**Top-mounted two-arm take-out robot for injection moulding presses**

**Who and why**
- Moulding plants with presses of 50 to 160 t, which run three shifts and mend their own machines.
- One arm takes the moulding, the other the runner. Today an operator opens the gate for both.

**Handling**
- Moulding arm: 3 kg including its tool, centred up to 70 mm off the tool's mounting face. Runner arm: 0.5 kg.
- Mouldings leave the mould with the tool upright and are laid down with it level.
- Set-down anywhere along at least 1,150 mm of sideways travel, changed from a hand control; that distance in 1.5 s or less.
- Vertical travel: at least 550 mm. Travel along the press axis: at least 175 mm (moulding), 80 mm (runner).
- The moulding tool's face reaches 650 mm past the mounting's mould-side edge, and its centre 375 mm below the platen's top.
- Mould-open time for take-out: 3.5 s or less.

**Fit**
- Fixed platen's top: six M12 threads, two rows of three at 40 mm pitch, rows 190 mm apart along the sideways travel.
- Headroom above the platen: 1,700 mm. Raised, the bare hands clear the platen by 125 mm.
- Mass: 180 kg at most.
- Existing tools: four M6 at 70 x 60 mm, two 5 mm dowels 70 mm apart.
- Supply: 220 V single phase, 1,000 W; air at 0.49 MPa.
- Press signals to Euromap 67.

**Safety and upkeep**
- Neither arm may drop when air, power or a hose fails.
- The press closes only with both arms up or outside.
- 40 °C beside warm moulds, with oil mist.
- Any wear part changed within two hours, on the press, with hand tools.

**Business**
- 300 a year; works cost up to €5,000.
- We cut, weld, machine, paint and assemble. Local suppliers cast, forge, extrude, mould, plate, harden and cut gears; dealers stock automation parts.

# The design

**Over the platen**

The robot stands on six screws and reaches two ways: out beside the press, and forward over the mould. A six-axis arm would do the work of one hand, but €5,000 doesn't buy it, and there are two hands. A swinging picker is cheap, but it sets down at one radius only. So I choose straight axes: a beam across the press, a carriage on it, a frame from the carriage over the mould, and two slides in that frame, each with a vertical arm.

The clearance sets the height. A riser and a welded pedestal put the beam's top 430 mm above the platen. With both arms up, the level tool plate is then 195 mm above the platen, and the lowest edge of the runner's hand 151 mm.

A telescopic arm would save height, but it needs a second guide and a belt on every arm. With 1,700 mm of headroom I can use a single 890 mm profile that rises whole.

I estimate 53 kg for the carriage with both slides and arms, so 56 kg loaded. At the far end it hangs 1.01 m past the pedestal's saddle: 550 N. The beam is 160 x 80 x 8 mm steel hollow section, with I = 3.6 million mm⁴ for vertical bending. It sags FL³/3EI = 0.25 mm, without the pedestal's own give. The same section in aluminium would sag three times as much and cost more. Two flat bars are welded on and milled afterwards, so the seats of the size 20 rails are true whatever the welding did.

**One motor, the rest air**

Only the sideways travel needs free positions. The other axes run between two ends that are set for each mould. So the traverse gets a servo and everything else gets air. A motor, belt and brake for each vertical would break the cost aim.

The belt is fixed at both ends of the beam. Two idlers lift it round a pulley on the carriage, which it wraps by half a turn. A motor at the beam's end would need a circulating belt of twice the length; mine rides along, which costs about 3.5 kg and a moving motor cable. The pulley has 45 teeth of 5 mm, 225 mm a turn. With a 9:1 reducer and 3,000 rpm that is 1.25 m/s. The 400 W motor's 1.27 N m gives 1.27 x 9 / 0.0358 m = 319 N, about 300 N after losses. 300 N / 56 kg = 5.4 m/s², so 1,150 mm takes about 1.2 s.

If control is lost, the carriage brings ½ x 56 x 1.24² = 43 J to a shock absorber with 15 mm of stroke. That is 2.9 kN on average, or 51 m/s² on everything the carriage carries. This stop, more than the weight, sizes the hand and the riser. At the platen it adds about 1.4 kN m to the 1.2 kN m from the overhanging carriage and beam.

A motor still pushing with its peak of 900 N would add 14 J, and 57 J is close to the absorber's 58 J rating. I therefore set the amplifier's torque limit to the motor's rated torque: 300 N adds 4.5 J, about 48 J in all, and the 1.2 s need no more. A replacement amplifier needs the same setting.

The idlers run warm, and a bearing seat in aluminium loosens then. A circlip therefore holds the outer rings against a shoulder.

**Two arms past each other**

The forward frame is two facing aluminium channels, 960 mm long and 64 mm high, from one extrusion die. Slots along their edges let the fitter shift the rod anchors and absorbers to suit the mould. As set, the moulding arm travels 200 mm and the runner arm 100 mm, and their centre lines never come closer than 138 mm.

Each slide is two milled aluminium cheeks and a shelf. Four short blocks carry it on two size 20 rails. A 25 mm cylinder pushes 491 mm² x 0.49 MPa = 240 N. The product cylinder sits 84 mm inboard of its anchor's slot, which twists the anchor by 20 N m, so its two screws stand 48 mm apart.

Each arm is a 40 mm square profile with a size 15 rail that runs through two blocks, 130 mm apart. The lift cylinder, 25 x 650, stands on the shelf and lifts by pulling: 412 mm² x 0.49 = 202 N. The loaded moulding arm weighs about 9 kg, or 90 N. A stop clamped along the profile sets the depth.

**Turning a 3 kg tool**

The load's centre is 70 mm off a face that is 40 mm from the wrist pin, so an upright tool asks for 3 x 9.81 x 0.11 = 3.2 N m. A rotary actuator costs more than a cylinder and would widen the wrist, which has to rise through the shelf. I use a 32 mm cylinder between two cheeks, on cranks of 34 mm radius. At both ends the lever is 24 mm: 394 N x 0.024 = 9.5 N m upright, and 8.1 N m level, where the rod pulls. A 25 mm bore would leave 5.8 N m upright, under twice the static load before any landing. Two bolts set the end positions.

The runner hand is a bought twin-rod cylinder that closes a toothed jaw on a fixed one.

**When air, power or a hose goes**

A pilot-operated check valve in each lifting port holds the arm at any height. Air from the down line opens it for lowering, but a stop on the way down traps that air. Piloted straight from the line, the check valve could stay open, and the arm would sink if the lifting hose failed then. So a small 3/2 valve on each slide feeds the pilot. Its coil is wired to the down coil of the arm's valve: every stop and power cut vents the pilot and keeps the down line shut. If that line emptied too, the air under the piston would throw the arm up. The closed check valve then holds the arm's 90 N and up to 240 N from the trapped air: 330 N / 412 mm² = 0.80 MPa, just what the cylinder is rated for. That is with the arm at rest. Stopped at 1 m/s, it brings ½ x 9 x 1² = 4.5 J more, and in mid-stroke the air peaks at about 1.0 MPa. Nearer the bottom, where less air is left, the peak is higher. That is beyond the cylinder's rating: before release, cylinder and check valve must be rated above the peak, or the down line needs a regulator for a lower pressure.

With the arm up, a spring also shoots a 12 mm bolt under a collar on the lift rod, with 4.5 mm of overlap. The motion valves have closed centres, so a stop leaves their axes where they are. Both top switches and the carriage's zone switch work relays of their own, and the press can close only through these, whatever the controller does.

**Processes for 300 a year**

A cast pedestal would need a pattern and still be machined, so at this volume the structure is laser-cut plate and sawn section, welded and powder coated. Brackets and cheeks are milled from 6061 or laser-cut; covers and trays are bent 1.5 or 2 mm sheet. The beam caps, 600 a year, are the only moulding: ABS with a 3 mm wall, drawn straight off a two-plate mould without slides. Guides, servo, reducer, cylinders, valves, absorbers and switches are catalogue parts, which a plant can buy again without us.

**Hoses that roll**

Motor, encoder and signal cables and the air hose leave the control box along a tray and roll to the carriage on a radius of 123 mm. Each slide has one loom from the forward frame. The runner's deck is low and its loop tight, so its kick takes 4 mm hose to keep the loom at 16 mm. A last loom runs down inside each arm.

**Building and mending it**

Riser, pedestal and beam are bolted together, then come rails, tray and control box. The carriage goes onto its blocks, the drive drops in from above, and the belt is threaded and tensioned. Each slide is built on the bench with its arm and hand and runs in from the forward frame's free end; the end plate closes the frame. For repair it comes out the same way; the runner's slide has to wait until the moulding arm's is out.

**Against the brief**

- Payload, 3 and 0.5 kg: at rest the forces suffice, 202 N against 90 N at the lift and 9.5 N m against 3.2 N m at the wrist. Landing upright from 1 m/s in 30 mm asks for 3 x (9.81 + 16.7) x 0.11 = 8.7 N m on average. The peak may pass 9.5 N m: it is to be measured, and then the landing slowed or the wrist's bore enlarged.
- Tool upright and level: met, 90° between set bolts.
- Sideways travel: met, 1,300 mm (1,150 asked) clear of the absorbers, any position. The hand control is a terminal with display, keys, a stop button with four contacts and a reset key; it comes loose with the robot and plugs into the control box, but isn't in the model yet. Stop, reset, supply and data take 8 + 2 + 2 + 2 = 14 of the socket's 15 poles. Time: to be tested, 1.2 s calculated.
- Vertical travel: met, 650 mm (550 asked). Along the press: met, 200 and 100 mm (175 and 80).
- Reach: met, 755 mm forward and 425 mm down (650 and 375).
- Mould-open time: to be tested. Nominal speeds give about 2.3 s before ramps and gripping.
- Platen threads and tool pattern: met, six M12 at 40 mm pitch in rows 190 mm apart; four M6 at 70 x 60 mm and two 5 mm dowels 70 mm apart.
- Headroom: met, about 1,490 of 1,700 mm with the arm's loom. Raised hands: met, 151 mm (at least 125).
- Mass: to be weighed; I estimate 150 kg.
- Supply: the motor's 2.8 A at 220 V and 108 W at 24 V stay under 1,000 W; peaks to be tested.
- Press signals and interlock: provided for, to be tested.
- Dropped arms: provided for, to be tested; after a stop in lowering it stays open until the pressure peak is dealt with.
- Heat and oil mist: to be tested. The control box's fan and slots need filter mats, which aren't drawn yet, and its temperature at 40 °C is to be worked out with them.
- Two-hour repairs: to be tested.
- Three shifts: not shown; the life of belt, guides and cylinders has to be calculated.
- Works cost: not costed; the parts list must be priced against the €5,000 before release. One servo, air elsewhere, single-stage arms and the steel beam serve it.

Some weak spots stay open. At the far limit the cables lie unsupported for about 70 mm beyond the tray's end, and their loop stands out by about 195 mm; the tray must grow by those 70 mm. The loops hang without chains, though the holes for them are there; if an endurance run shows chafing, chains must go in. The air axes can't stop at a programmed height. If the down hose fails during lowering, or after a stop in it, the arm doesn't drop, but the air under the piston drives it up; only the flow control in the upper port slows it. That port needs a pilot-operated check valve as well.

design.py (build123d, millimetres) builds the pieces and their assembly, and ends with product, the parts list, where each made piece names the folder of its shop programs. Its other words: bodies: what moves as one, the first standing still; joins: how the copies of a body hold; joints: a tree, each at 0 in the pose drawn; stops: copies that meet at the end of a range; loops: pins that close a linkage; couples: gears, screws, belts and cables; cables: drawn only; order: each copy with the way it comes from, and how far; show: about six seconds of the product at work; stands: false if it is held, hung or bolted down; mounted: what a wall, door or bench holds; part_of: the larger machine; yearly: how many are made in a year; spec: the ratings, loads, sizes and flows of such a product; drives: what moves each axis; tools: tool points with their payload; unit: two parts of one bought reducer or screw. Part 1 of 5:

FILE: design.py
"""Two-arm take-out robot for an injection moulding machine: servo traverse; kick, vertical and wrist by air."""
from functools import cache
from math import cos, pi, radians, sin, tan

from build123d import *


# Heights named _H count from the top of the beam. On the carriage y counts from its middle, on a slide x from its arm's middle.
PX, MX, PY, MY, UP, DOWN = (1, 0, 0), (-1, 0, 0), (0, 1, 0), (0, -1, 0), (0, 0, 1), (0, 0, -1)
SIDES = (-1, 1)
PITCH = {3: 0.5, 4: 0.7, 5: 0.8, 6: 1.0, 8: 1.25, 10: 1.5}
CLEAR = {3: 3.4, 4: 4.5, 5: 5.5, 6: 6.6, 8: 9, 10: 11, 12: 13.5}
SINK = {4: (8, 4.5), 5: (9.5, 5.5), 6: (11, 6.5), 8: (15, 9)}
SHEET, STOUT = 1.5, 2  # cut edges are broken about 0.3: small pieces tumbled, large plates chamfered, large sheet brushed
CLINCH_HOLE, STUD_HOLE, STANDOFF_HOLE = 5.4, 4, {3: 4.2, 5: 7.1}

# Riser and pedestal
PLATEN_Z = 55
PLATE, RIB = 15, 12
FOOT_X, FOOT_Y, FOOT_W, FOOT_L = -85, 172, 115, 225
FOOT_HOLES = [(x, 95 * s) for x in (-40, 0, 40) for s in SIDES]  # M12 into the fixed platen
RIB_PITCH, RIB_HIGH, WEB_X = 68, 73, -56
FLANGE_Y, FLANGE_W, FLANGE_L, RISER_LEDGE = 182, 116, 196, 37
FLANGE_HOLES = [(38 * s, y) for s in SIDES for y in (-80, 22)]
COLUMN_YS, COLUMN_W, COLUMN_D, COLUMN_WALL, COLUMN_R, COLUMN_HIGH = (157, 251), 70, 50, 5, 8, 217
GUSSET_TOE, GUSSET_TOP = 37, 87
BRACE_L, BRACE_HIGH = 240, 197
SADDLE_Y, SADDLE_W, SADDLE_L = 280, 140, 490
SADDLE_HOLES = [(52 * s, y) for s in SIDES for y in (-220, -76, 70, 220)]
FLANGE_Z = 2 * PLATE + RIB_HIGH
SADDLE_Z = FLANGE_Z + PLATE + COLUMN_HIGH

# Beam
BEAM_W, BEAM_D, BEAM_L, BEAM_R = 160, 80, 1680, 10
BEAM_WALL = 8
BEAM_TOP = SADDLE_Z + PLATE + BEAM_D
PAD_W, PAD_T, RAIL_X = 25, 8, 65  # the pads are faced after welding
PAD_SHOULDER = 3  # each rail is pushed against it while it is screwed down
RAIL_PITCH, RAIL_END = 60, 20
TRAVERSE_RAIL, TRAVERSE_RAIL_Y = 1540, 850
CAP_W, CAP_D, CAP_HIGH, CAP_WALL, CAP_BEVEL, CAP_DRAFT, CAP_BLEND = 178, 88, 28, 3, 6, 2, 0.8
CAP_SCREW_X = (BEAM_W - BEAM_WALL) / 2
CLAMP_YS, CLAMP_W, CLAMP_L, CLAMP_BASE, CLAMP_PLATE = (80, 1650), 72, 56, 12, 10
RELIEF_W, RELIEF_D = 38, 9  # room for the idler at the end of the travel
CLAMP_SCREWS = [(26 * s, 19 * t) for s in SIDES for t in SIDES]
CLAMP_LOCKS = [(24 * s, 0) for s in SIDES]
TENSION_Y, TENSION_W, TENSION_L, TENSION_HIGH, TENSION_SCREW_X = 16, 44, 20, 24, 14
TENSION_H = CLAMP_BASE + CLAMP_PLATE / 2
BELT_W, BELT_PITCH, BELT_BACK, BELT_TOOTH, CLAMP_TEETH = 25, 5, 1.5, 2.1, 11  # HTD 5M
SLOTS = {8: (8.2, 4, 14, 9), 6: (6.2, 2.5, 11, 6.5)}  # T-slots 8 and 6: mouth, lip, width and depth
SLOT_LIP, SLOT_DEPTH, KICK_SLOT_LIP, KICK_SLOT_DEPTH = *SLOTS[8][1::2], *SLOTS[6][1::2]
TRACK_Y, TRACK_L, TRACK_W, TRACK_D, TRACK_H = 85, 1555, 22, 13, -23
TRACK_SCREWS = (20, 400, 780, 1160, 1535)
FLAG_YS, FLAG_L, FLAG_LIP, FLAG_LEG = (136, 1594), 40, 14, 12  # home and far limit, set at the track's ends, where only its own switch sees each
ZONE_Y, ZONE_L, ZONE_LIP, ZONE_SCREWS = 1110, 640, 31, (-280, 0, 280)  # the long flag that says "outside the press", in a lower lane of its own
TRAY_X, TRAY_Y, TRAY_H, TRAY_W, TRAY_L, TRAY_HIGH = -176, 1365, -129, 100, 700, 20
TRAY_BRACKET_YS, TRAY_SCREW_X, TRAY_SLOT = (1088, 1580), 32, 82
LANES, CLEAT_T, CLEAT_W = ((18, 7), (6, 6), (-6, 6), (-18, 8)), 1.5, 12  # place and diameter of the motor, encoder and signal cables and the air hose
CHAIN_HOLE_X = 16  # two M5 for the end link of a cable chain
STRAP_W, STRAP_T, STRAP_TOP_H, STRAP_SCREW_HS = 25, 5, -38, (-48, -64)

# Control box, from the middle of its lower back edge
BOX_Y, BOX_H, BOX_L, BOX_D, BOX_HIGH, BOX_R, BOX_LIP = 433, -285, 450, 234, 205, 50, 24
HANGER_Y, HANGER_W, HANGER_T, HANGER_ZS = 205, 30, 6, (30, 175)
BOX_SCREW_Y, BOX_SCREW_IN = 110, 14
FAN_AT, FAN, FAN_D, FAN_HOLES, FAN_MOUTH = (-91, 136), 120, 25, 105, 112
FAN_WIRE = 1.6  # the finger guard
SOCKET_AT, SOCKET_HOLE, SOCKET_SCREWS = (-185, 68), 20, 26
GLAND_AT = [(-60, 40), (-95, 40), (-130, 40), (-28, 40)]  # motor, encoder and signal cables and the earth wire of the beam
INLET_AT = [(-110, -20), (-110, 100)]  # mains and press cables
VENTS = [(-90, 85 + 12 * k) for k in range(8)]
CHASSIS_L, CHASSIS_HIGH, CHASSIS_T, CHASSIS_GAP, CHASSIS_Z = 380, 184, 4, 10, 102
EARTH_AT, BEAM_EARTH, COVER_EARTH, FLOOR_EARTH = [(-28, -70), (-28, -25), (-38, -48)], (683, -56), (150, 40), (-150, 45)  # on chassis, beam, cover and floor; masked for the coat
STAR_T = 0.5  # toothed washer
REGULATOR_AT, REGULATOR_SCREW_X = (-165, 85), 12  # outside the far end, where its bowl is drained and comes off downward
CHASSIS_HOLES = [(y, 84 * s) for y in (-110, 120) for s in SIDES]
SWITCHGEAR = {  # middle on the chassis, then width, height and depth
    "Servo amplifier": ((160, 0), (45, 150, 150)), "Power supply": ((105, 0), (35, 130, 100)), "Safety relay": ((73, 0), (22.5, 100, 115)),
    "Breaker": ((42, 42), (36, 60, 70)), "Contactor": ((-5, 42), (45, 60, 78)), "Noise filter": ((20, -48), (60, 55, 32))}
MAIN_BOARD_AT, MAIN_BOARD, IO_BOARD, BOARD_T, BOARD_INSET, BOARD_GAP = (-115, 0), (140, 150), (130, 80), 1.6, 5, 10
MAIN_HEADERS = {"supply": (44, 66), "contactor": (18, 66), "fan": (-4, 66), "servo": (-36, 66), "press": (-26, -66), "stops": (26, -66),
                "pendant": (60, -24), "safety": (60, 24), "signal": (-60, -10)}
IO_HEADERS = {"signal": (-34, 32), "valves": (24, 32), "product": (-38, -32), "runner": (-8, -32), "flags": (18, -32), "air": (42, -32)}

# Ball guides: rail width and height, counterbore, screw; block width, top, underside and thread depth
GUIDES = {20: (20, 15.5, 9.5, 8.5, 5, 42, 28, 6, 7), 15: (15, 12.5, 7.5, 5.3, 4, 34, 24, 4.5, 6)}
BLOCKS = {"long": (20, 69, [(16 * s, 16 * t) for s in SIDES for t in SIDES]), "short": (20, 50, [(16 * s, 0) for s in SIDES]),
          "arm": (15, 57, [(13 * s, 13 * t) for s in SIDES for t in SIDES])}

# Carriage and traverse drive
CARRIAGE_Y, BLOCK_Y = 555, 48
DECK_X0, DECK_X1, DECK_T = -305, 89, 15
PLATE_H = PAD_T + GUIDES[20][6]
TOP_H = PLATE_H + DECK_T
MOTOR_X, MOTOR_PLATE_T, PULLEY_H, TONGUE, EAR_HIGH, EAR_END = -34, 15, 100, 76, 20, 106
EAR_SCREWS = [(MOTOR_X + MOTOR_PLATE_T / 2, y * s) for s in SIDES for y in (89, 100)]
PULLEY_TEETH, PULLEY_D, PULLEY_W, PULLEY_HUB, PULLEY_HUB_W, GROOVE_W = 45, 70.5, 26, 60, 8, 3.2
BUSH_D, SHAFT_D, PILOT_D, REDUCER_CIRCLE, REDUCER_L, SERVO_CIRCLE, RATIO = 47, 19, 70, 90, 108, 70, 9
IDLER_D, IDLER_W, IDLER_RIM, IDLER_RIM_W = 60, 32, 66, 3
BEARING_BORE, BEARING_D, BEARING_W, BEARING_SEAT = 12, 28, 8, 27.98  # 6001 in an N7 seat
CIRCLIP_T, CIRCLIP_GROOVE, CIRCLIP_GROOVE_W = 1.2, 29.4, 1.3  # DIN 472 for a bore of 28: it keeps the outer rings against the idler's shoulder
AXLE_FLANGE, AXLE_FLANGE_T, AXLE_SEAT, AXLE_SEAT_DEPTH = 26, 2.5, 12, 3
IDLER_Y, IDLER_H = PULLEY_D / 2 + 0.05 + BELT_BACK + IDLER_D / 2, CLAMP_BASE + IDLER_D / 2
BUFFER_X, BUFFER_H, BUFFER_L = 28, 14, 86  # two shock absorbers, their tails jammed together; each takes the carriage's 43 J in 15 mm
BUFFER_X0, BUFFER_X1, BUFFER_BLOCK_L, BUFFER_LOW_H, BUFFER_SCREWS = 14, 43, 64, 1.5, [(37, y) for y in (-24, -8, 8, 24)]
HOME_Y, FAR_Y = CLAMP_YS[0] + CLAMP_L / 2 + BUFFER_L, CLAMP_YS[1] - CLAMP_L / 2 - BUFFER_L  # absorbers pushed in; the 1300 of work stay clear of them
FLAG_SENSORS, ZONE_SENSOR = [(-101, 53 * s) for s in SIDES], (-117, -118)
SWITCH_GAP, SWITCH_L, ZONE_SWITCH_L = 2, 70, 80
MANIFOLD_AT, MANIFOLD_SCREWS = (-215, 92), [(82 * s, 20 * t) for s in SIDES for t in SIDES]
VALVES, VALVE_PITCH = ("runner kick", "runner vertical", "jaw", "locks", "product kick", "product vertical", "wrist", "vacuum"), 19
HOLDING_VALVES = ("runner kick", "runner vertical", "product kick", "product vertical", "wrist")  # 5/3 with a closed centre; the others are 5/2
EJECTOR_AT, EJECTOR_SCREWS = (-113, 104), [(0, 30 * s) for s in SIDES]
PANEL_X, PANEL_Y, PANEL_L, PANEL_HIGH, PANEL_T, PANEL_FOOT = -195, -102, 200, 180, 2.5, 32
PANEL_SCREWS = [(85 * s, 21) for s in SIDES]
SWITCH_AT, IO_BOARD_AT = [(-10, 56), (30, 56)], (15, 130)  # on the panel

# Carriage cover
COVER_X0, COVER_X1, COVER_W, COVER_H0, COVER_H1, COVER_FLANGE = -310, 85, 292, 20, 245, 22
NOTCH_X, NOTCH_H, RIDGE_X, ROOF_SLOPE, NOSE_R, LID_X1 = -97, 130, -63, 25, 25, -70
NOSE_H = COVER_H1 - SHEET - (COVER_X1 - RIDGE_X) * tan(radians(ROOF_SLOPE))
GAUGE_AT, GAUGE_HOLE = (-95, 208), 30
SWITCH_WINDOW, HOSE_WINDOW, LOOM_WINDOW = (-185, 107, 94, 40), (-184, 65, 48, 26), (TRAY_X, 140, 60, 30)
COVER_SLITS = [(-268, 171, 54, 90), (-90, 173, 92, 0)]  # middle, length and angle
ENTRY_H, ENTRY_W, ENTRY_L, ENTRY_LEG, ENTRY_CLEAT_Y, ENTRY_CHAIN_Y = 119, 84, 72, 24, 62, 30  # the shelf that holds the moving cables
LID_INSET, LID_SIDE_XS, LID_BACK_YS, LID_FRONT_X = 12, (-272, -188, -106), (-110, 0, 110), -80
BEACON_X, BEACON_HOLE, BEACON_CIRCLE = -188, 28, 64
COVER_SCREW_XS = (-280, -135)

# Kick frame
KICK_X0, KICK_L, KICK_Y, KICK_HIGH, KICK_FLANGE, KICK_WEB, KICK_LIP = -80, 960, 132, 64, 25, 10, 9
KICK_H, KICK_TOP_H = TOP_H + KICK_HIGH / 2, TOP_H + KICK_HIGH
KICK_SHOULDER, SEAT_STOCK = 4, 0.5  # the rail lies in a groove and on its lower shoulder; both are skimmed, and masked for the coat
SLOT_IN = 7.5  # T-slots 6 along top and bottom: anchors and absorber holders slide in them, to suit the mould
SLOT_Y = KICK_Y - SLOT_IN
KICK_RAIL, KICK_RAIL_X = 700, 380
MEMBER_SCREW_XS = (-68, -40, 0, 40, 73)
END_T, END_NOTCH_W, END_NOTCH_D, END_SCREW_ZS = 25, 116, 35, (-15, 15)
END_X = KICK_X0 + KICK_L - END_T / 2
KICK_TRAY_X, KICK_TRAY_L, KICK_TRAY_W, KICK_TRAY_HIGH, KICK_TRAY_TAPER = 440, 865, 55, 35, 52
KICK_TRAY_Y, KICK_STRAP_XS, KICK_STRAP_L = -KICK_Y - KICK_TRAY_W / 2, (280, 795), 72
KICK_TRAY_SLOT, KICK_CHAIN_XS = 30, (330, 520)

# Slides and arms: the product arm first, then the runner arm
ARM_XS, KICKS, VERTICAL = (480, 302), ((-10, 190), (-70, 30)), 650  # the kicks as set; their ends can be moved in as far as x = 170 for the runner arm and 325 for the product arm
CHEEK_L, CHEEK_T, CHEEK_TOP_H, KICK_BLOCK_X = 110, 12, 108, 30
CHEEK_Y = KICK_Y - KICK_WEB - GUIDES[20][6]
INNER_Y = CHEEK_Y - CHEEK_T
SHELF_H, SHELF_T, SHELF_SCREW_XS = -69, 15, ((-48, -31, 31, 48), (-48, 48))  # near side, far side
NOTCH_W, NOTCH_Y = 82, 4.5  # the wrist rises through the shelf
ARM, ARM_L, ARM_H, ARM_CORE, ARM_RAIL = 40, 890, -172, 16, 880
ARM_Y, ARM_TOP_H = INNER_Y - GUIDES[15][6] - ARM / 2, ARM_H + ARM_L
ARM_PORTS = [(14 * s, 14 * t) for s in SIDES for t in SIDES]
LIFT_Y, LOOM_HOLE = -11, 14
BORE, BARREL_D, HEAD_D, ROD_D, NOSE_D, NOSE_L, ROD_OUT, ROD_THREAD, DEAD_L = 25, 27, 30, 10, 22, 22, 50, 22, 70  # ISO 6432, bore 25
COUPLING_D, COUPLING_L, COUPLING_GRIP, COLLAR_D, COLLAR_T, COLLAR_LAND, RAMP_D = 16, 45, 17, 30, 8, 1.5, 20
RAISED_H = SHELF_H + SHELF_T - ROD_OUT + COUPLING_GRIP - COUPLING_L  # what a lift rod pulls on stands this high when its arm is right up
RISES = (250, RAISED_H - ARM_H)
ARM_BLOCK_PITCH, ARM_BLOCK_IN, TAIL_W, MAST_X0, MAST_SHOULDER_H = 130, 37, 50, -19, 135
ARM_BLOCK_HS = [[ARM_H + rise + ARM_BLOCK_IN + ARM_BLOCK_PITCH * k for k in (0, 1)] for rise in RISES]
KICK_CYLINDERS = ((-9, -41, 100), (14, 113, 150))  # nose face on its slide
REED_Z = 31  # from the nose face: a kick's reed switches lie over its piston at both ends of the stroke
LUG_T, LUG_TOP_H, LUG_SCREW_HS, DECK_SCREWS = 15, 150, (122, 140), [(-61, 126), (-61, 143)]
LUG_X = KICK_CYLINDERS[0][0] - LUG_T
MOUNT_SCREW_XS, MOUNT_FOOT = (8, 30), 19
NUT_PITCH = 16  # of a double slot nut
ANCHOR_T, ANCHOR_FOOT = 12, 60
ANCHOR_WIDTHS, ANCHOR_SOLES = (KICK_FLANGE, 2 * SLOT_IN), (24, 10)  # the product anchor reaches far in, so its foot covers the flange and is as high as its arm
ANCHOR_SCREW_XS = ((6, 54), (27, 43))  # each screw has its own slot nut; they take the twist of the rod's push
ANCHOR_PIN_XS, SPRING_PIN_D, SPRING_PIN_L, SPRING_PIN_OUT = ((18, 42), (16, 54)), 6, 12, 2  # the pins run in the slot's mouth and keep an anchor square as it is set
ANCHOR_XS = [x + c[0] - ROD_OUT + k[0] + 5 for x, c, k in zip(ARM_XS, KICK_CYLINDERS, KICKS)]
STRIKER_XS, STRIKER_T, STRIKER_L, STRIKER_HIGH, STRIKER_H, STRIKER_SCREW = (36, 46), 16, 30, 26, 25, 7
ABSORBER_L, ABSORBER_Y, ABSORBER_H, ABSORBER_OUT = 116, 109, 27, 43
HOLDER_L, HOLDER_LOW = 30, 15
LANDING_X, LANDING_W, LANDING_T, LANDING_OUT = 37, 28, 30, 21  # the bracket of the absorber that ends the down stroke
TOP_PAD_X, TOP_SENSOR_X, TARGET_HEAD, EAR_X, EAR_W = 31, -29, 5.3, 42, 26  # the absorber that ends the up stroke and the top switch, and the ears that meet them
STOP_SIDES = (1, -1)  # the side of its arm that a stroke stop is on
LOCK_Y, LOCK_H, LOCK_T, LOCK_W, LOCK_SCREW_X, LOCK_SCREW_Y, LOCK_STROKE = -72, -102, 40, 36, 12, -44, 10
LOCK_BODY, LOCK_ROD_OUT, LOCK_THREAD, LOCK_HOLES, LOCK_PORT_Z = 40, 4.5, 14, 25.5, 9  # compact cylinder, bore 20
BOLT_D, BOLT_L, LOCK_HOSE_AT = 12, 36, (28, -42)
FOOT_T, COLLAR_X, COLLAR_Y = 15, 31, 28
DECKS = ((222, -174, -102, -38, 96), (178, -169, -122, -52, 75))  # height, near edge, inner edge, far end, length
DECK_STEM, DECK_LIP, DECK_SKIRT, DECK_LEG_H = 30, 14, 22, 119
UPRIGHT_AT, UPRIGHT_HIGH, GUARD_W, GUARD_D = (4, -136), 95, 42, 24
PILOT_VALVE_AT, PILOT_VALVE_LUG, PILOT_VALVE_SCREWS = (0, -78), 3, [(0, 19 * s) for s in SIDES]  # on each deck
PILOT_VALVE_PORTS = [(18, -8, 10), (18, 8, 10), (14, 0, 26)]  # from the down line, to the check valve's pilot, and the plug
HAND_LOOM_D, LOOM_IN, LOOM_LANE, CLIP_X, CLIP_REACH = 11, 14, 13.5, 55, 17
HAND_LOOP_X, HAND_LOOP_YS = 60, (-40, -17)  # foot and head of a hand loom's standing leg: its loop comes down beside the lift cylinder
LOOM_DS, KICK_HOSES, LOCK_HOSE = (20, 16), (6, 4), 4  # the runner's deck is low and its loop tight: its short kick takes 4 mm hose, which keeps that loom slim
CLEAT_HIGH = max(LOOM_DS) + 2 * CLEAT_T
ARM_CAP_HS, ARM_CAP_HIGH, ARM_CAP_HOLES = (675, 620), 108, (14, 32)
STOP_HS, STOP_HIGHS, STOP_T, STOP_GRIP = (390, 445), (48, 30), 36, 22
STOP_SCREW_ZS = [[(high + NUT_PITCH * s) / 2 for s in SIDES] for high in STOP_HIGHS]
LANDING_HS = [ARM_TOP_H - high + rise - VERTICAL for high, rise in zip(STOP_HIGHS, RISES)]  # a stop that is pushed to the top lands at full stroke
DOG_L, DOG_T, DOG_BOLT_X, END_COVER_T = 85, 8, -74, 4

# Wrist and gripper, from the middle of the arm
HEAD_BLOCK_T, HEAD_BLOCK_X, HEAD_SCREW_XS, HEAD_SLOT_X = 20, 30, (-23, 23), 19
HEAD_H = ARM_H - FOOT_T
WRIST_X, WRIST_H, WRIST_CHEEK_T, CRANK, CRANK_ANGLE, CRANK_T, CRANK_DROP = 18, -445, 8, 34, 45, 10, 32
CRANK_PIN = (-CRANK * cos(radians(CRANK_ANGLE)), CRANK * sin(radians(CRANK_ANGLE)))  # the cylinder pushes the tool upright: 9.5 N m there, 8.1 when level
WRIST_BORE, WRIST_BARREL_D, WRIST_HEAD_D, WRIST_ROD_D, WRIST_ROD_OUT, WRIST_STROKE, WRIST_L = 32, 34, 38, 12, 45, 50, 114
TRUNNION_H, TAIL_L, TAIL_EYE_W, PIN_D = -219, 15, 20, 10
EYE_BORE, EYE_W, EYE_L, EYE_THREAD, EYE_WASHER, CRANK_SEATS = 10, 14, 43, 16, 2, (12, 9.98)  # rod end to ISO 8139
TRUNNION_X = WRIST_X + CRANK_PIN[0]
HORN_X, REST_X0, REST_T, REST_Z0, REST_HIGH, REST_BOLT_Z, REST_SCREW_ZS = -8, 3, 15, 25, 54, 32, (42, 72)  # the wrist's end stops, from its pin
BRACKET_H, BRACKET_SCREW_X = RAISED_H - RISES[0] - FOOT_T, 14  # the product arm is lifted by its near cheek
TOOL_X, TOOL_L, TOOL_W, TOOL_T, TOOL_SCREW_XS, VACUUM_AT, TOOL_DOWEL = -10, 100, 90, 8, (-13, 13), (-25, 36), 5
TOOL_HOLES = [(TOOL_X + 35 * s, 30 * t) for s in SIDES for t in SIDES]
CRANK_Y = (EYE_W + CRANK_T) / 2 + EYE_WASHER
# The gripper's own x runs along the beam: it closes across the sprue, and its gap is open to both mould halves and downward
GRIP_H, GRIP_X, GRIP_L, GRIP_W, GRIP_T, GRIP_STROKE, GRIP_PLATE_T = -290, -32, 65, 54, 21, 20, 8
GRIP_SCREWS, JAW_SCREW_ZS, FIXED_SCREWS = [(-20, 0), (-50, 0)], (-21, 21), [(9, -8), (9, 8)]
JAW_T, JAW_X, JAW_BACK, JAW_EAR, JAW_GROOVE = 20, 10, 12, 5.5, 7  # the teeth lie on the cylinder's axis
PORT_D = 9.7  # G1/8


def at(point, way=UP, x=None):
    return Location(Plane(point, x_dir=x or (PY if way[0] else PX), z_dir=way))


def across_x(x):
    return Plane.YZ.offset(x)


def across_y(y):
    """Sketched in x and z; it extrudes toward -y."""
    return Plane.XZ.offset(-y)


def outline(corners, plane=Plane.XY):
    """A sketch through corners (a, b) or (a, b, radius)."""
    turning = sum(p[0] * q[1] - q[0] * p[1] for p, q in zip(corners, corners[1:] + corners[:1]))
    corners = corners if turning > 0 else corners[::-1]
    with BuildSketch() as sketch:
        Polygon(*[c[:2] for c in corners], align=None)
        for a, b, radius in (c for c in corners if len(c) > 2):
            fillet(sketch.vertices().sort_by_distance((a, b, 0))[0], radius)
    return plane * sketch.sketch


def rectangle(a0, a1, b0, b1, radius=0, plane=Plane.XY):
    return outline([(a, b, radius) if radius else (a, b) for a, b in ((a0, b0), (a1, b0), (a1, b1), (a0, b1))], plane)


def mirrored(half):
    """The corners of one half, followed by those of the other."""
    return half + [(-c[0], *c[1:]) for c in half[::-1]]


def folded(outside, t, plane):
    """The section of bent sheet whose outer face runs anticlockwise through these corners; a corner may name its inside radius."""
    points = [Vector(*c[:2]) for c in outside]
    normals = [Vector(UP).cross((b - a).normalized()) for a, b in zip(points, points[1:])]
    outer, inner = [], []
    for k, (corner, point) in enumerate(zip(outside, points)):
        before, after = normals[max(k - 1, 0)], normals[min(k, len(normals) - 1)]
        inside = point + (before + after) * (t / (1 + before.dot(after)))
        radii = [corner[2] if len(corner) > 2 else t] if 0 < k < len(normals) else []
        outer.append((point.X, point.Y, *[r + t for r in radii]))
        inner.append((inside.X, inside.Y, *radii))
    return outline(outer + inner[::-1], plane)


def t_slot(face, size=8):
    """Corners of a T-slot in a face at +a, from -b to +b."""
    mouth, lip, width, depth = SLOTS[size]
    half = [(face, -mouth / 2), (face - lip, -mouth / 2), (face - lip, -width / 2), (face - depth, -width / 2)]
    return half + [(a, -b) for a, b in half[::-1]]


def square(side):
    return [(side / 2 * s, side / 2 * t) for s in SIDES for t in SIDES]


def block(x0, x1, y0, y1, z0, z1, mode=Mode.ADD):
    with Locations(((x0 + x1) / 2, (y0 + y1) / 2, (z0 + z1) / 2)):
        Box(abs(x1 - x0), abs(y1 - y0), abs(z1 - z0), mode=mode)


def boss(points, way, d, length):
    with Locations(*[at(p, way) for p in points]):
        Cylinder(d / 2, length, align=(Align.CENTER, Align.CENTER, Align.MIN))


def hole(points, way, d, depth):
    """Holes into a face that looks toward way."""
    with Locations(*[at(p, way) for p in points]):
        Cylinder(d / 2, depth, align=(Align.CENTER, Align.CENTER, Align.MAX), mode=Mode.SUBTRACT)


def lead_in(points, way, d, width=0.5):
    with Locations(*[at(p, way) for p in points]):
        Cone(d / 2, d / 2 + width, width, align=(Align.CENTER, Align.CENTER, Align.MAX), mode=Mode.SUBTRACT)


def blind_thread(points, way, m, depth):
    hole(points, way, m, depth)
    hole(points, way, round(m - PITCH[m], 1), depth + 2 * PITCH[m])


def counterbore(points, way, m, through, depth=None):
    hole(points, way, CLEAR[m], through)
    hole(points, way, SINK[m][0], depth or SINK[m][1])


def level(points, z):
    return [(x, y, z) for x, y in points]


def rail_holes(length):
    count = (length - 2 * RAIL_END) // RAIL_PITCH + 1
    return [RAIL_PITCH * (k - (count - 1) / 2) for k in range(count)]


def board_holes(size, middle=(0, 0)):
    return [(middle[0] + (size[0] / 2 - BOARD_INSET) * s, middle[1] + (size[1] / 2 - BOARD_INSET) * t) for s in SIDES for t in SIDES]


def lug_holes(name):
    (x, y), (_, high, _) = SWITCHGEAR[name]
    return [(x, y + (high / 2 + 6) * s) for s in SIDES]


TRAVERSE_SCREW_YS = [TRAVERSE_RAIL_Y + y for y in rail_holes(TRAVERSE_RAIL)]
CARRIAGE_BLOCKS = [(RAIL_X * s, BLOCK_Y * t) for s in SIDES for t in SIDES]
CARRIAGE_SCREWS = [(x + a, y + b) for x, y in CARRIAGE_BLOCKS for a, b in BLOCKS["long"][2]]
MEMBER_SCREWS = [(x, SLOT_Y * s) for s in SIDES for x in MEMBER_SCREW_XS]
KICK_BLOCK_SCREWS = [(KICK_BLOCK_X * s, z) for s in SIDES for z, _ in BLOCKS["short"][2]]
ARM_BLOCK_SCREWS = [[(x, h + z - KICK_H) for h in hs for x, z in BLOCKS["arm"][2]] for hs in ARM_BLOCK_HS]
LANDING_SCREWS = [[(LANDING_X * side, h - LANDING_OUT - (LANDING_T + NUT_PITCH * s) / 2 - KICK_H) for s in SIDES] for side, h in zip(STOP_SIDES, LANDING_HS)]
LOCK_SCREWS = square(LOCK_HOLES)[::3]
REST_SCREWS = [(REST_X0 + REST_T / 2, z) for z in REST_SCREW_ZS]
BRACKET_SCREWS = [(BRACKET_SCREW_X * s - WRIST_X, BRACKET_H + FOOT_T / 2 - WRIST_H) for s in SIDES]
STRIKES = [[x + striker + k + s * STRIKER_T / 2 for k, s in zip(kick, SIDES)] for x, striker, kick in zip(ARM_XS, STRIKER_XS, KICKS)]
HOLDER_XS = [[x + s * ABSORBER_OUT for x, s in zip(strikes, SIDES)] for strikes in STRIKES]
LID_SCREWS = ([(x, (COVER_W / 2 - LID_INSET) * s) for s in SIDES for x in LID_SIDE_XS] + [(COVER_X0 + LID_INSET, y) for y in LID_BACK_YS] + [(LID_FRONT_X, 0)])
BOX_TOP_SCREWS = [(-BOX_SCREW_IN, BOX_SCREW_Y * s) for s in SIDES]
BOX_FLOOR_SCREWS = [(BOX_SCREW_IN - BOX_D, BOX_SCREW_Y * s) for s in SIDES]
REDUCER_SCREWS = square(REDUCER_CIRCLE * cos(pi / 4))
SERVO_SCREWS = square(SERVO_CIRCLE * cos(pi / 4))


# Riser and pedestal

def make_riser_foot():
    with BuildPart() as part:
        extrude(rectangle(-FOOT_W / 2, FOOT_W / 2, -FOOT_L / 2, FOOT_L / 2, 8), PLATE)
        hole(level(FOOT_HOLES, PLATE), UP, CLEAR[12], PLATE)
    return part.part


def make_riser_rib():
    with BuildPart() as part:
        extrude(outline([(-45, 0), (45, 0), (60, 43, 20), (105, RIB_HIGH - 5), (105, RIB_HIGH), (-7, RIB_HIGH)], across_y(RIB / 2)), RIB)
    return part.part


def make_riser_web():
    with BuildPart() as part:
        extrude(rectangle((RIB - RIB_PITCH) / 2, (RIB_PITCH - RIB) / 2, 0, RIB_HIGH, plane=across_x(-RIB / 2)), RIB)
    return part.part


def make_riser_top():
    with BuildPart() as part:
        extrude(rectangle(-FLANGE_W / 2 - RISER_LEDGE, FLANGE_W / 2, -FLANGE_L / 2, FLANGE_L / 2, 8), PLATE)
        hole(level(FLANGE_HOLES + [(x - RISER_LEDGE, y) for x, y in FLANGE_HOLES if x < 0], PLATE), UP, 10, PLATE)
    return part.part


def make_pedestal_flange():
    with BuildPart() as part:
        extrude(rectangle(-FLANGE_W / 2, FLANGE_W / 2, -FLANGE_L / 2, FLANGE_L / 2, 8), PLATE)
        hole(level(FLANGE_HOLES, PLATE), UP, CLEAR[10], PLATE)
        hole([(0, y - FLANGE_Y, PLATE) for y in COLUMN_YS], UP, 18, PLATE)  # vents
    return part.part


def make_pedestal_column():
    with BuildPart() as part:
        with BuildSketch():
            RectangleRounded(COLUMN_W, COLUMN_D, COLUMN_R)
            RectangleRounded(COLUMN_W - 2 * COLUMN_WALL, COLUMN_D - 2 * COLUMN_WALL, COLUMN_R - COLUMN_WALL, mode=Mode.SUBTRACT)
        extrude(amount=COLUMN_HIGH)
    return part.part


def make_pedestal_gusset():
    with BuildPart() as part:
        extrude(outline([(-GUSSET_TOE, 0), (0, 0), (0, COLUMN_HIGH), (-GUSSET_TOP, COLUMN_HIGH)], across_x(-PLATE / 2)), PLATE)
    return part.part


def make_pedestal_brace():
    with BuildPart() as part:
        extrude(outline([(0, 0), (0, -BRACE_HIGH), (PLATE, -BRACE_HIGH), (BRACE_L, -PLATE), (BRACE_L, 0)], across_x(-PLATE / 2)), PLATE)
    return part.part


def make_pedestal_saddle():
    with BuildPart() as part:
        extrude(rectangle(-SADDLE_W / 2, SADDLE_W / 2, -SADDLE_L / 2, SADDLE_L / 2, 8), PLATE)
        hole(level(SADDLE_HOLES, PLATE), UP, CLEAR[8], PLATE)
    return part.part


# Beam

def make_beam():
    side, hangers = -BEAM_W / 2, [BOX_Y + HANGER_Y * s for s in SIDES]
    with BuildPart() as part:
        with BuildSketch(across_y(BEAM_L)), Locations((0, -BEAM_D / 2)):
            RectangleRounded(BEAM_W, BEAM_D, BEAM_R)
            RectangleRounded(BEAM_W - 2 * BEAM_WALL, BEAM_D - 2 * BEAM_WALL, BEAM_R - BEAM_WALL, mode=Mode.SUBTRACT)
        extrude(amount=BEAM_L)
        hole([(RAIL_X * s, y, 0) for s in SIDES for y in TRAVERSE_SCREW_YS], UP, 5, BEAM_WALL)
        hole([(x, y, 0) for x, _ in CLAMP_LOCKS for y in CLAMP_YS], UP, 8, BEAM_WALL)
        hole([(TENSION_SCREW_X * s, TENSION_Y, 0) for s in SIDES], UP, 5, BEAM_WALL)
        hole([(x, SADDLE_Y + y, -BEAM_D) for x, y in SADDLE_HOLES], DOWN, 8, BEAM_WALL)
        hole([(side, TRACK_Y + y, TRACK_H) for y in TRACK_SCREWS] + [(side, *BEAM_EARTH)], MX, 4, BEAM_WALL)
        hole([(side, y, h) for y in (*TRAY_BRACKET_YS, *hangers) for h in STRAP_SCREW_HS], MX, 6, BEAM_WALL)
        for y, way in ((0, MY), (BEAM_L, PY)):
            blind_thread([(CAP_SCREW_X * s, y, -BEAM_D / 2) for s in SIDES], way, 4, 11)
    return part.part


def make_rail_pad():
    with BuildPart() as part:
        extrude(rectangle(-PAD_W / 2, PAD_W / 2, 0, BEAM_L), PAD_T)
        block(GUIDES[20][0] / 2, PAD_W / 2, 0, BEAM_L, PAD_T, PAD_T + PAD_SHOULDER)
        hole([(0, y, PAD_T) for y in TRAVERSE_SCREW_YS], UP, 5, PAD_T)
    return part.part


def drafted(w, d, radius, steps):
    """A rounded block through steps of (z, how far its wall stands in)."""
    return Solid.make_loft([rectangle(i - w / 2, w / 2 - i, i - d / 2, d / 2 - i, max(radius - i, 1), Plane.XY.offset(z)).wire() for z, i in steps], ruled=True)


def cap_wall(inset):
    """The beam cap's outer form, or with an inset the room inside it; screw wells and the sunk panel stand into it."""
    lean, top, shoulder = tan(radians(CAP_DRAFT)), CAP_HIGH - inset, CAP_HIGH - CAP_BEVEL - 0.4 * inset
    with BuildPart() as form:
        add(drafted(CAP_W, CAP_D, 12, [(0, inset), (shoulder, inset + shoulder * lean), (top, inset + shoulder * lean + top - shoulder)]))
        add(drafted(120, 52, 6, [(top - 4, 1 - inset), (top + 1, -inset)]), mode=Mode.SUBTRACT)
        add(drafted(84, 16, 5, [(top - 7, 1 - inset), (top - 3, -inset)]), mode=Mode.SUBTRACT)
        with Locations(*[(CAP_SCREW_X * s, 0, CAP_WALL - inset) for s in SIDES]):
            Cone(4.2 + 0.8 * inset, 5 + 0.8 * inset, CAP_HIGH, align=(Align.CENTER, Align.CENTER, Align.MIN), mode=Mode.SUBTRACT)
        fillet(form.edges().filter_by(Plane.XY).filter_by_position(Axis.Z, CAP_WALL + 1, CAP_HIGH), CAP_BLEND)
    return form.part


def make_beam_cap():
    outside, room = cap_wall(0), cap_wall(CAP_WALL)
    with BuildPart() as part:
        add(outside)
        add(room, mode=Mode.SUBTRACT)
        hole([(CAP_SCREW_X * s, 0, CAP_WALL) for s in SIDES], UP, CLEAR[4], CAP_WALL)
    return part.part


def make_clamp_base():
    with BuildPart() as part:
        extrude(rectangle(-CLAMP_W / 2, CLAMP_W / 2, -CLAMP_L / 2, CLAMP_L / 2, 3), CLAMP_BASE)
        block(-BELT_W / 2 - 0.5, BELT_W / 2 + 0.5, -CLAMP_L / 2, CLAMP_L / 2, CLAMP_BASE - BELT_BACK, CLAMP_BASE, Mode.SUBTRACT)
        with BuildSketch(Plane.XY.offset(CLAMP_BASE)), GridLocations(0, BELT_PITCH, 1, CLAMP_TEETH):  # HTD 5M teeth
            SlotCenterToCenter(BELT_W + 1, GROOVE_W)
        extrude(amount=-BELT_BACK - BELT_TOOTH - 0.1, mode=Mode.SUBTRACT)
        with BuildSketch(), Locations(*CLAMP_LOCKS):
            SlotOverall(18, CLEAR[8], rotation=90)
        extrude(amount=CLAMP_BASE, mode=Mode.SUBTRACT)
        hole(level(CLAMP_SCREWS, CLAMP_BASE), UP, 5, CLAMP_BASE)
    return part.part


def make_clamp_plate():
    with BuildPart() as part:
        extrude(outline(mirrored([(CLAMP_W / 2, -CLAMP_L / 2, 3), (CLAMP_W / 2, CLAMP_L / 2, 3), (RELIEF_W / 2, CLAMP_L / 2), (RELIEF_W / 2, CLAMP_L / 2 - RELIEF_D, 3.5)])), CLAMP_PLATE)
        with BuildSketch(), Locations(*CLAMP_LOCKS):
            SlotOverall(18, CLEAR[8], rotation=90)
        extrude(amount=CLAMP_PLATE, mode=Mode.SUBTRACT)
        counterbore(level(CLAMP_SCREWS, CLAMP_PLATE), UP, 5, CLAMP_PLATE, 4)
        blind_thread([(0, -CLAMP_L / 2, CLAMP_PLATE / 2)], MY, 5, 18)
    return part.part


def make_tension_block():
    with BuildPart() as part:
        extrude(rectangle(-TENSION_W / 2, TENSION_W / 2, -TENSION_L / 2, TENSION_L / 2, 2), TENSION_HIGH)
        counterbore([(TENSION_SCREW_X * s, 0, TENSION_HIGH) for s in SIDES], UP, 5, TENSION_HIGH, 6)
        hole([(0, -TENSION_L / 2, TENSION_H)], MY, CLEAR[5], TENSION_L)
    return part.part


TRACK_SECTION = [(0, -TRACK_W / 2), (TRACK_D, -TRACK_W / 2), *t_slot(TRACK_D), (TRACK_D, TRACK_W / 2), (0, TRACK_W / 2)]


def make_flag_track():
    with BuildPart() as part:
        extrude(outline(TRACK_SECTION), TRACK_L)
        hole([(0, 0, z) for z in TRACK_SCREWS], MX, CLEAR[4], TRACK_D - SLOT_DEPTH)
    return part.part


def make_flag():
    with BuildPart() as part:
        extrude(folded([(0, -FLAG_LEG), (0, FLAG_LEG), (-FLAG_LIP, FLAG_LEG)], STOUT, across_y(FLAG_L / 2)), FLAG_L)
        hole([(0, 0, 0)], PX, CLEAR[5], STOUT)
    return part.part


def make_zone_flag():
    with BuildPart() as part:
        extrude(folded([(-ZONE_LIP, -FLAG_LEG), (0, -FLAG_LEG), (0, FLAG_LEG - 4)], STOUT, across_y(ZONE_L / 2)), ZONE_L)
        hole([(0, y, 0) for y in ZONE_SCREWS], PX, CLEAR[5], STOUT)
    return part.part


def make_tray_bracket():
    sole, reach = TRAY_H - STRAP_T, TRAY_X + BEAM_W / 2
    with BuildPart() as part:
        extrude(folded([(reach - TRAY_W / 2 - 6, sole), (0, sole, 8), (0, STRAP_TOP_H)], STRAP_T, across_y(STRAP_W / 2)), STRAP_W)
        hole([(0, 0, h) for h in STRAP_SCREW_HS], PX, CLEAR[6], STRAP_T)
        hole([(reach + TRAY_SCREW_X * s, 0, TRAY_H) for s in SIDES], UP, 5, STRAP_T)
    return part.part


def make_traverse_tray():
    with BuildPart() as part:
        extrude(folded([(-TRAY_W / 2, TRAY_HIGH), (-TRAY_W / 2, 0), (TRAY_W / 2, 0), (TRAY_W / 2, TRAY_HIGH)], SHEET, across_y(TRAY_L / 2)), TRAY_L)
        with BuildSketch(), Locations(*[(0, y - TRAY_Y) for y in TRAY_BRACKET_YS]):
            SlotOverall(TRAY_SLOT, CLEAR[5])
        extrude(amount=SHEET, mode=Mode.SUBTRACT)
        hole([(CHAIN_HOLE_X * s, 40 - TRAY_L / 2, SHEET) for s in SIDES], UP, CLEAR[5], SHEET)
    return part.part


# Control box

def make_box_hanger():
    with BuildPart() as part:
        extrude(rectangle(-HANGER_W / 2, HANGER_W / 2, HANGER_ZS[0] - 15, STRAP_TOP_H - BOX_H, 3, across_x(0)), HANGER_T)
        hole([(0, 0, h - BOX_H) for h in STRAP_SCREW_HS], MX, CLEAR[6], HANGER_T)
        hole([(0, 0, z) for z in HANGER_ZS], MX, 6, HANGER_T)
    return part.part


def make_box_body():
    top, half = BOX_HIGH - SHEET, BOX_L / 2 - SHEET
    with BuildPart() as part:
        extrude(folded([(4 - BOX_D, SHEET), (0, SHEET), (0, top), (-BOX_LIP, top)], SHEET, across_y(half)), 2 * half)
        hole([(0, HANGER_Y * s, z) for s in SIDES for z in HANGER_ZS], PX, CLEAR[6], SHEET)
        hole([(0, -a, CHASSIS_Z + b) for a, b in CHASSIS_HOLES], PX, STANDOFF_HOLE[5], SHEET)
        hole(level(BOX_TOP_SCREWS, top) + level(BOX_FLOOR_SCREWS, 2 * SHEET), UP, CLINCH_HOLE, SHEET)
        hole(level(INLET_AT, 2 * SHEET), UP, 16.2, SHEET)
        hole([(*FLOOR_EARTH, 2 * SHEET)], UP, STUD_HOLE, SHEET)
    return part.part


def box_end():
    front, top = SHEET + 0.3 - BOX_D, BOX_HIGH - SHEET
    return outline([(front, SHEET, 2), (0, SHEET), (0, top), (front, top, BOX_R - SHEET)], across_y(0))


def make_box_fan_end():
    wall = box_end()
    with BuildPart() as part:
        extrude(wall, SHEET)
        hole([(FAN_AT[0], 0, FAN_AT[1])], PY, FAN_MOUTH, SHEET)
        hole([(FAN_AT[0] + a, 0, FAN_AT[1] + b) for a, b in square(FAN_HOLES)], PY, CLEAR[4], SHEET)
        hole([(SOCKET_AT[0], 0, SOCKET_AT[1])], PY, SOCKET_HOLE, SHEET)
        hole([(SOCKET_AT[0] + a, 0, SOCKET_AT[1] + b) for a, b in square(SOCKET_SCREWS)], PY, CLEAR[3], SHEET)
    return part.part


def make_box_vent_end():
    wall = box_end()
    with BuildPart() as part:
        extrude(wall, SHEET)
        hole([(x, 0, z) for x, z in GLAND_AT], PY, 16.2, SHEET)
        hole([(REGULATOR_AT[0] + REGULATOR_SCREW_X * s, 0, REGULATOR_AT[1]) for s in SIDES], PY, CLEAR[4], SHEET)
        with BuildSketch(across_y(0)), Locations(*VENTS):
            SlotOverall(110, 4)
        extrude(amount=SHEET, mode=Mode.SUBTRACT)
    return part.part


def make_box_cover():
    with BuildPart() as part:
        extrude(folded([(-2, BOX_HIGH), (-BOX_D, BOX_HIGH, BOX_R - SHEET), (-BOX_D, 0), (BOX_LIP - BOX_D, 0)], SHEET, across_y(BOX_L / 2)), BOX_L)
        hole(level(BOX_TOP_SCREWS, BOX_HIGH) + level(BOX_FLOOR_SCREWS, SHEET), UP, CLEAR[4], SHEET)
        hole([(-BOX_D, *COVER_EARTH)], MX, STUD_HOLE, SHEET)
    return part.part


def make_box_chassis():
    with BuildPart() as part:
        extrude(rectangle(-CHASSIS_L / 2, CHASSIS_L / 2, -CHASSIS_HIGH / 2, CHASSIS_HIGH / 2, 4), CHASSIS_T)
        hole(level(CHASSIS_HOLES, CHASSIS_T), UP, CLEAR[5], CHASSIS_T)
        hole(level(EARTH_AT + [p for name in SWITCHGEAR for p in lug_holes(name)], CHASSIS_T), UP, 4, CHASSIS_T)
        hole(level(board_holes(MAIN_BOARD, MAIN_BOARD_AT), CHASSIS_T), UP, STANDOFF_HOLE[3], CHASSIS_T)
    return part.part


def bare_board(size):
    with BuildPart() as part:
        extrude(rectangle(-size[0] / 2, size[0] / 2, -size[1] / 2, size[1] / 2), BOARD_T)
        hole(level(board_holes(size), BOARD_T), UP, 3.2, BOARD_T)
    return part.part


def make_main_board():
    return bare_board(MAIN_BOARD)


def make_carriage_board():
    return bare_board(IO_BOARD)


# Carriage

def make_carriage_plate():
    half, ledge = COVER_W / 2 - SHEET, MOTOR_X + MOTOR_PLATE_T
    window = [(MOTOR_X - 4, TONGUE + 5, 4), (ledge, TONGUE + 5, 2), (ledge, EAR_END - 3, 4), (22, EAR_END - 3, 6)]
    with BuildPart() as part:
        extrude(rectangle(DECK_X0, DECK_X1, -half, half, 4), DECK_T)
        extrude(outline(window + [(c[0], -c[1], *c[2:]) for c in window[::-1]]), DECK_T, mode=Mode.SUBTRACT)
        hole(level(CARRIAGE_SCREWS, DECK_T), UP, CLEAR[5], DECK_T)
        hole(level(MEMBER_SCREWS, DECK_T), UP, CLEAR[5], DECK_T)
        hole(level(EAR_SCREWS, DECK_T), UP, 6, DECK_T)
        hole(level(BUFFER_SCREWS, DECK_T), UP, CLEAR[6], DECK_T)
        hole(level([*FLAG_SENSORS, ZONE_SENSOR], DECK_T), UP, 12, DECK_T)
        hole([(PANEL_X + x, PANEL_Y + y, DECK_T) for x, y in PANEL_SCREWS], UP, 5, DECK_T)
        for (x, y), screws in ((MANIFOLD_AT, MANIFOLD_SCREWS), (EJECTOR_AT, EJECTOR_SCREWS)):
            hole([(x + a, y + b, DECK_T) for a, b in screws], UP, 4, DECK_T)
        for s, way in zip(SIDES, (MY, PY)):
            blind_thread([(x, half * s, DECK_T / 2) for x in COVER_SCREW_XS], way, 4, 10)
    return part.part


def make_motor_plate():
    seat, low, face = TOP_H - PULLEY_H, 4 - PULLEY_H, MOTOR_PLATE_T
    half = [(TONGUE, low, 2), (TONGUE, seat, 4.2), (EAR_END, seat), (EAR_END, seat + EAR_HIGH, 2), (TONGUE - 8, seat + EAR_HIGH, 8), (44, 46, 8)]
    with BuildPart() as part:
        extrude(outline(mirrored(half), across_x(0)), face)
        hole([(face, 0, 0)], PX, PILOT_D, face)
        lead_in([(0, 0, 0)], MX, PILOT_D)
        counterbore([(face, y, z) for y, z in REDUCER_SCREWS], PX, 6, face)
        for d, depth in ((8, face), (AXLE_SEAT, AXLE_SEAT_DEPTH)):
            hole([(face, IDLER_Y * s, IDLER_H - PULLEY_H) for s in SIDES], PX, d, depth)
        hole([(face / 2, y, seat + EAR_HIGH) for _, y in EAR_SCREWS], UP, CLEAR[6], EAR_HIGH)
    return part.part


def make_buffer_block():
    half, top = BUFFER_BLOCK_L / 2, PLATE_H - BUFFER_H
    with BuildPart() as part:
        extrude(rectangle(BUFFER_X0 - BUFFER_X, BUFFER_X1 - BUFFER_X, BUFFER_LOW_H - BUFFER_H, top, 1, across_y(half)), BUFFER_BLOCK_L)
        hole([(0, half, 0)], PY, 20, BUFFER_BLOCK_L)
        blind_thread([(x - BUFFER_X, y, top) for x, y in BUFFER_SCREWS], UP, 6, 11.5)
    return part.part


def make_drive_pulley():  # HTD 5M
    with BuildPart() as part:
        boss([(0, 0, -PULLEY_W / 2)], UP, PULLEY_D, PULLEY_W)
        with BuildSketch(), PolarLocations(PULLEY_D / 2, PULLEY_TEETH):
            SlotOverall(2 * BELT_TOOTH + 0.2, GROOVE_W)
        extrude(amount=PULLEY_W / 2, both=True, mode=Mode.SUBTRACT)
        boss([(0, 0, PULLEY_W / 2)], UP, PULLEY_HUB, PULLEY_HUB_W)
        hole([(0, 0, -PULLEY_W / 2)], DOWN, BUSH_D, PULLEY_W + PULLEY_HUB_W)
        lead_in([(0, 0, PULLEY_W / 2 + PULLEY_HUB_W)], UP, BUSH_D)
    return part.part


def turned(profile):
    """A piece of revolution about z from corners (diameter, z)."""
    section = outline([(d / 2, z) for d, z in profile], Plane.XZ)
    with BuildPart() as part:
        revolve(section, Axis.Z)
    return part.part


IDLER_OUTSIDE = [(IDLER_RIM, IDLER_W / 2), (IDLER_RIM, IDLER_W / 2 - IDLER_RIM_W), (IDLER_D, IDLER_W / 2 - IDLER_RIM_W),
                 (IDLER_D, IDLER_RIM_W - IDLER_W / 2), (IDLER_RIM, IDLER_RIM_W - IDLER_W / 2), (IDLER_RIM, -IDLER_W / 2)]
IDLER_INSIDE = [(BEARING_D + 1.6, IDLER_W / 2), (BEARING_SEAT, IDLER_W / 2 - 0.8), (BEARING_SEAT, -BEARING_W), (24, -BEARING_W), (24, -IDLER_W / 2)]

AXLE_FACE, AXLE_BORE, AXLE_COLLAR = MOTOR_X + MOTOR_PLATE_T, 8.2, 16
AXLE_END = AXLE_FACE - AXLE_SEAT_DEPTH + 0.2
AXLE_OUTSIDE = [(BEARING_BORE - 1, BEARING_W), (BEARING_BORE, BEARING_W - 0.5), (BEARING_BORE, -BEARING_W), (AXLE_COLLAR, -BEARING_W),
                (AXLE_COLLAR, AXLE_FACE + AXLE_FLANGE_T), (AXLE_FLANGE, AXLE_FACE + AXLE_FLANGE_T)]
AXLE_SPIGOT = [(AXLE_SEAT - 0.85, AXLE_END), (AXLE_SEAT - 0.05, AXLE_END + 0.4), (AXLE_SEAT - 0.05, AXLE_FACE), (AXLE_FLANGE, AXLE_FACE)]


def make_idler():
    with BuildPart() as part:
        add(turned(IDLER_OUTSIDE + IDLER_INSIDE[::-1]))
        hole([(0, 0, BEARING_W)], DOWN, CIRCLIP_GROOVE, CIRCLIP_GROOVE_W)
    return part.part


def make_idler_axle():
    return turned(AXLE_OUTSIDE + AXLE_SPIGOT[::-1] + [(AXLE_BORE, AXLE_END), (AXLE_BORE, BEARING_W)])


def make_instrument_panel():
    gauge, half = (GAUGE_AT[0] - PANEL_X, GAUGE_AT[1] - TOP_H), PANEL_L / 2
    with BuildPart() as part:
        extrude(folded([(0, PANEL_HIGH), (0, 0), (PANEL_FOOT, 0)], PANEL_T, across_x(-half)), PANEL_L)
        extrude(outline([(half, gauge[1] - 45), (gauge[0] + 18, gauge[1] - 18, 6), (gauge[0] + 18, PANEL_HIGH, 6), (half, PANEL_HIGH)], across_y(PANEL_T)), PANEL_T)
        extrude(rectangle(-24, 46, 9, 37, 4, across_y(PANEL_T)), PANEL_T, mode=Mode.SUBTRACT)
        hole(level(PANEL_SCREWS, PANEL_T), UP, CLEAR[5], PANEL_T)
        hole([(gauge[0], 0, gauge[1])], MY, 10.5, PANEL_T)
        hole([(x + 10 * s, 0, z + 10 * s) for x, z in SWITCH_AT for s in SIDES], MY, CLEAR[3], PANEL_T)
        hole([(x, 0, z) for x, z in SWITCH_AT], MY, 9, PANEL_T)
        hole([(x, 0, z) for x, z in board_holes(IO_BOARD, IO_BOARD_AT)], MY, STANDOFF_HOLE[3], PANEL_T)
    return part.part


def cover_side(s):
    """A side wall of the carriage cover; its outer face lies at y = 0 and looks toward s."""
    top, fold = COVER_H1 - SHEET, COVER_H1 - 3 * SHEET
    start, end = COVER_X0 + COVER_FLANGE + 2, LID_FRONT_X - 15
    face, back = across_y(SHEET if s < 0 else 0), (MY if s < 0 else PY)
    wall = [(COVER_X0, COVER_H0), (NOTCH_X, COVER_H0), (NOTCH_X, NOTCH_H, 2), (COVER_X1, NOTCH_H), (COVER_X1, NOSE_H, NOSE_R), (RIDGE_X, top), (end + 2, top),
            (end + 2, fold - 2), (end, fold - 2), (end, fold), (start, fold), (start, fold - 2), (start - 2, fold - 2), (start - 2, top), (COVER_X0, top)]
    flange = [(0, fold - 5), (0, top), (-COVER_FLANGE * s, top)]
    with BuildPart() as part:
        extrude(outline(wall, face), SHEET)
        extrude(folded(flange[::s], SHEET, across_x(start)), end - start)
        hole([(x, -LID_INSET * s, top) for x in LID_SIDE_XS], UP, CLINCH_HOLE, SHEET)
        hole([(x, 0, PLATE_H + DECK_T / 2) for x in COVER_SCREW_XS], back, CLEAR[4], SHEET)
        with BuildSketch(face):
            for x, z, w, high in (SWITCH_WINDOW, HOSE_WINDOW) if s < 0 else (LOOM_WINDOW,):
                with Locations((x, z)):
                    RectangleRounded(w, high, 5)
            if s < 0:
                with Locations(GAUGE_AT):
                    Circle(GAUGE_HOLE / 2)
                for x, z, length, angle in COVER_SLITS:
                    with Locations((x, z)):
                        SlotOverall(length, 3, rotation=angle)
        extrude(amount=SHEET, mode=Mode.SUBTRACT)
    return part.part


def make_cover_near_side():
    return cover_side(-1)


def make_cover_far_side():
    return cover_side(1)
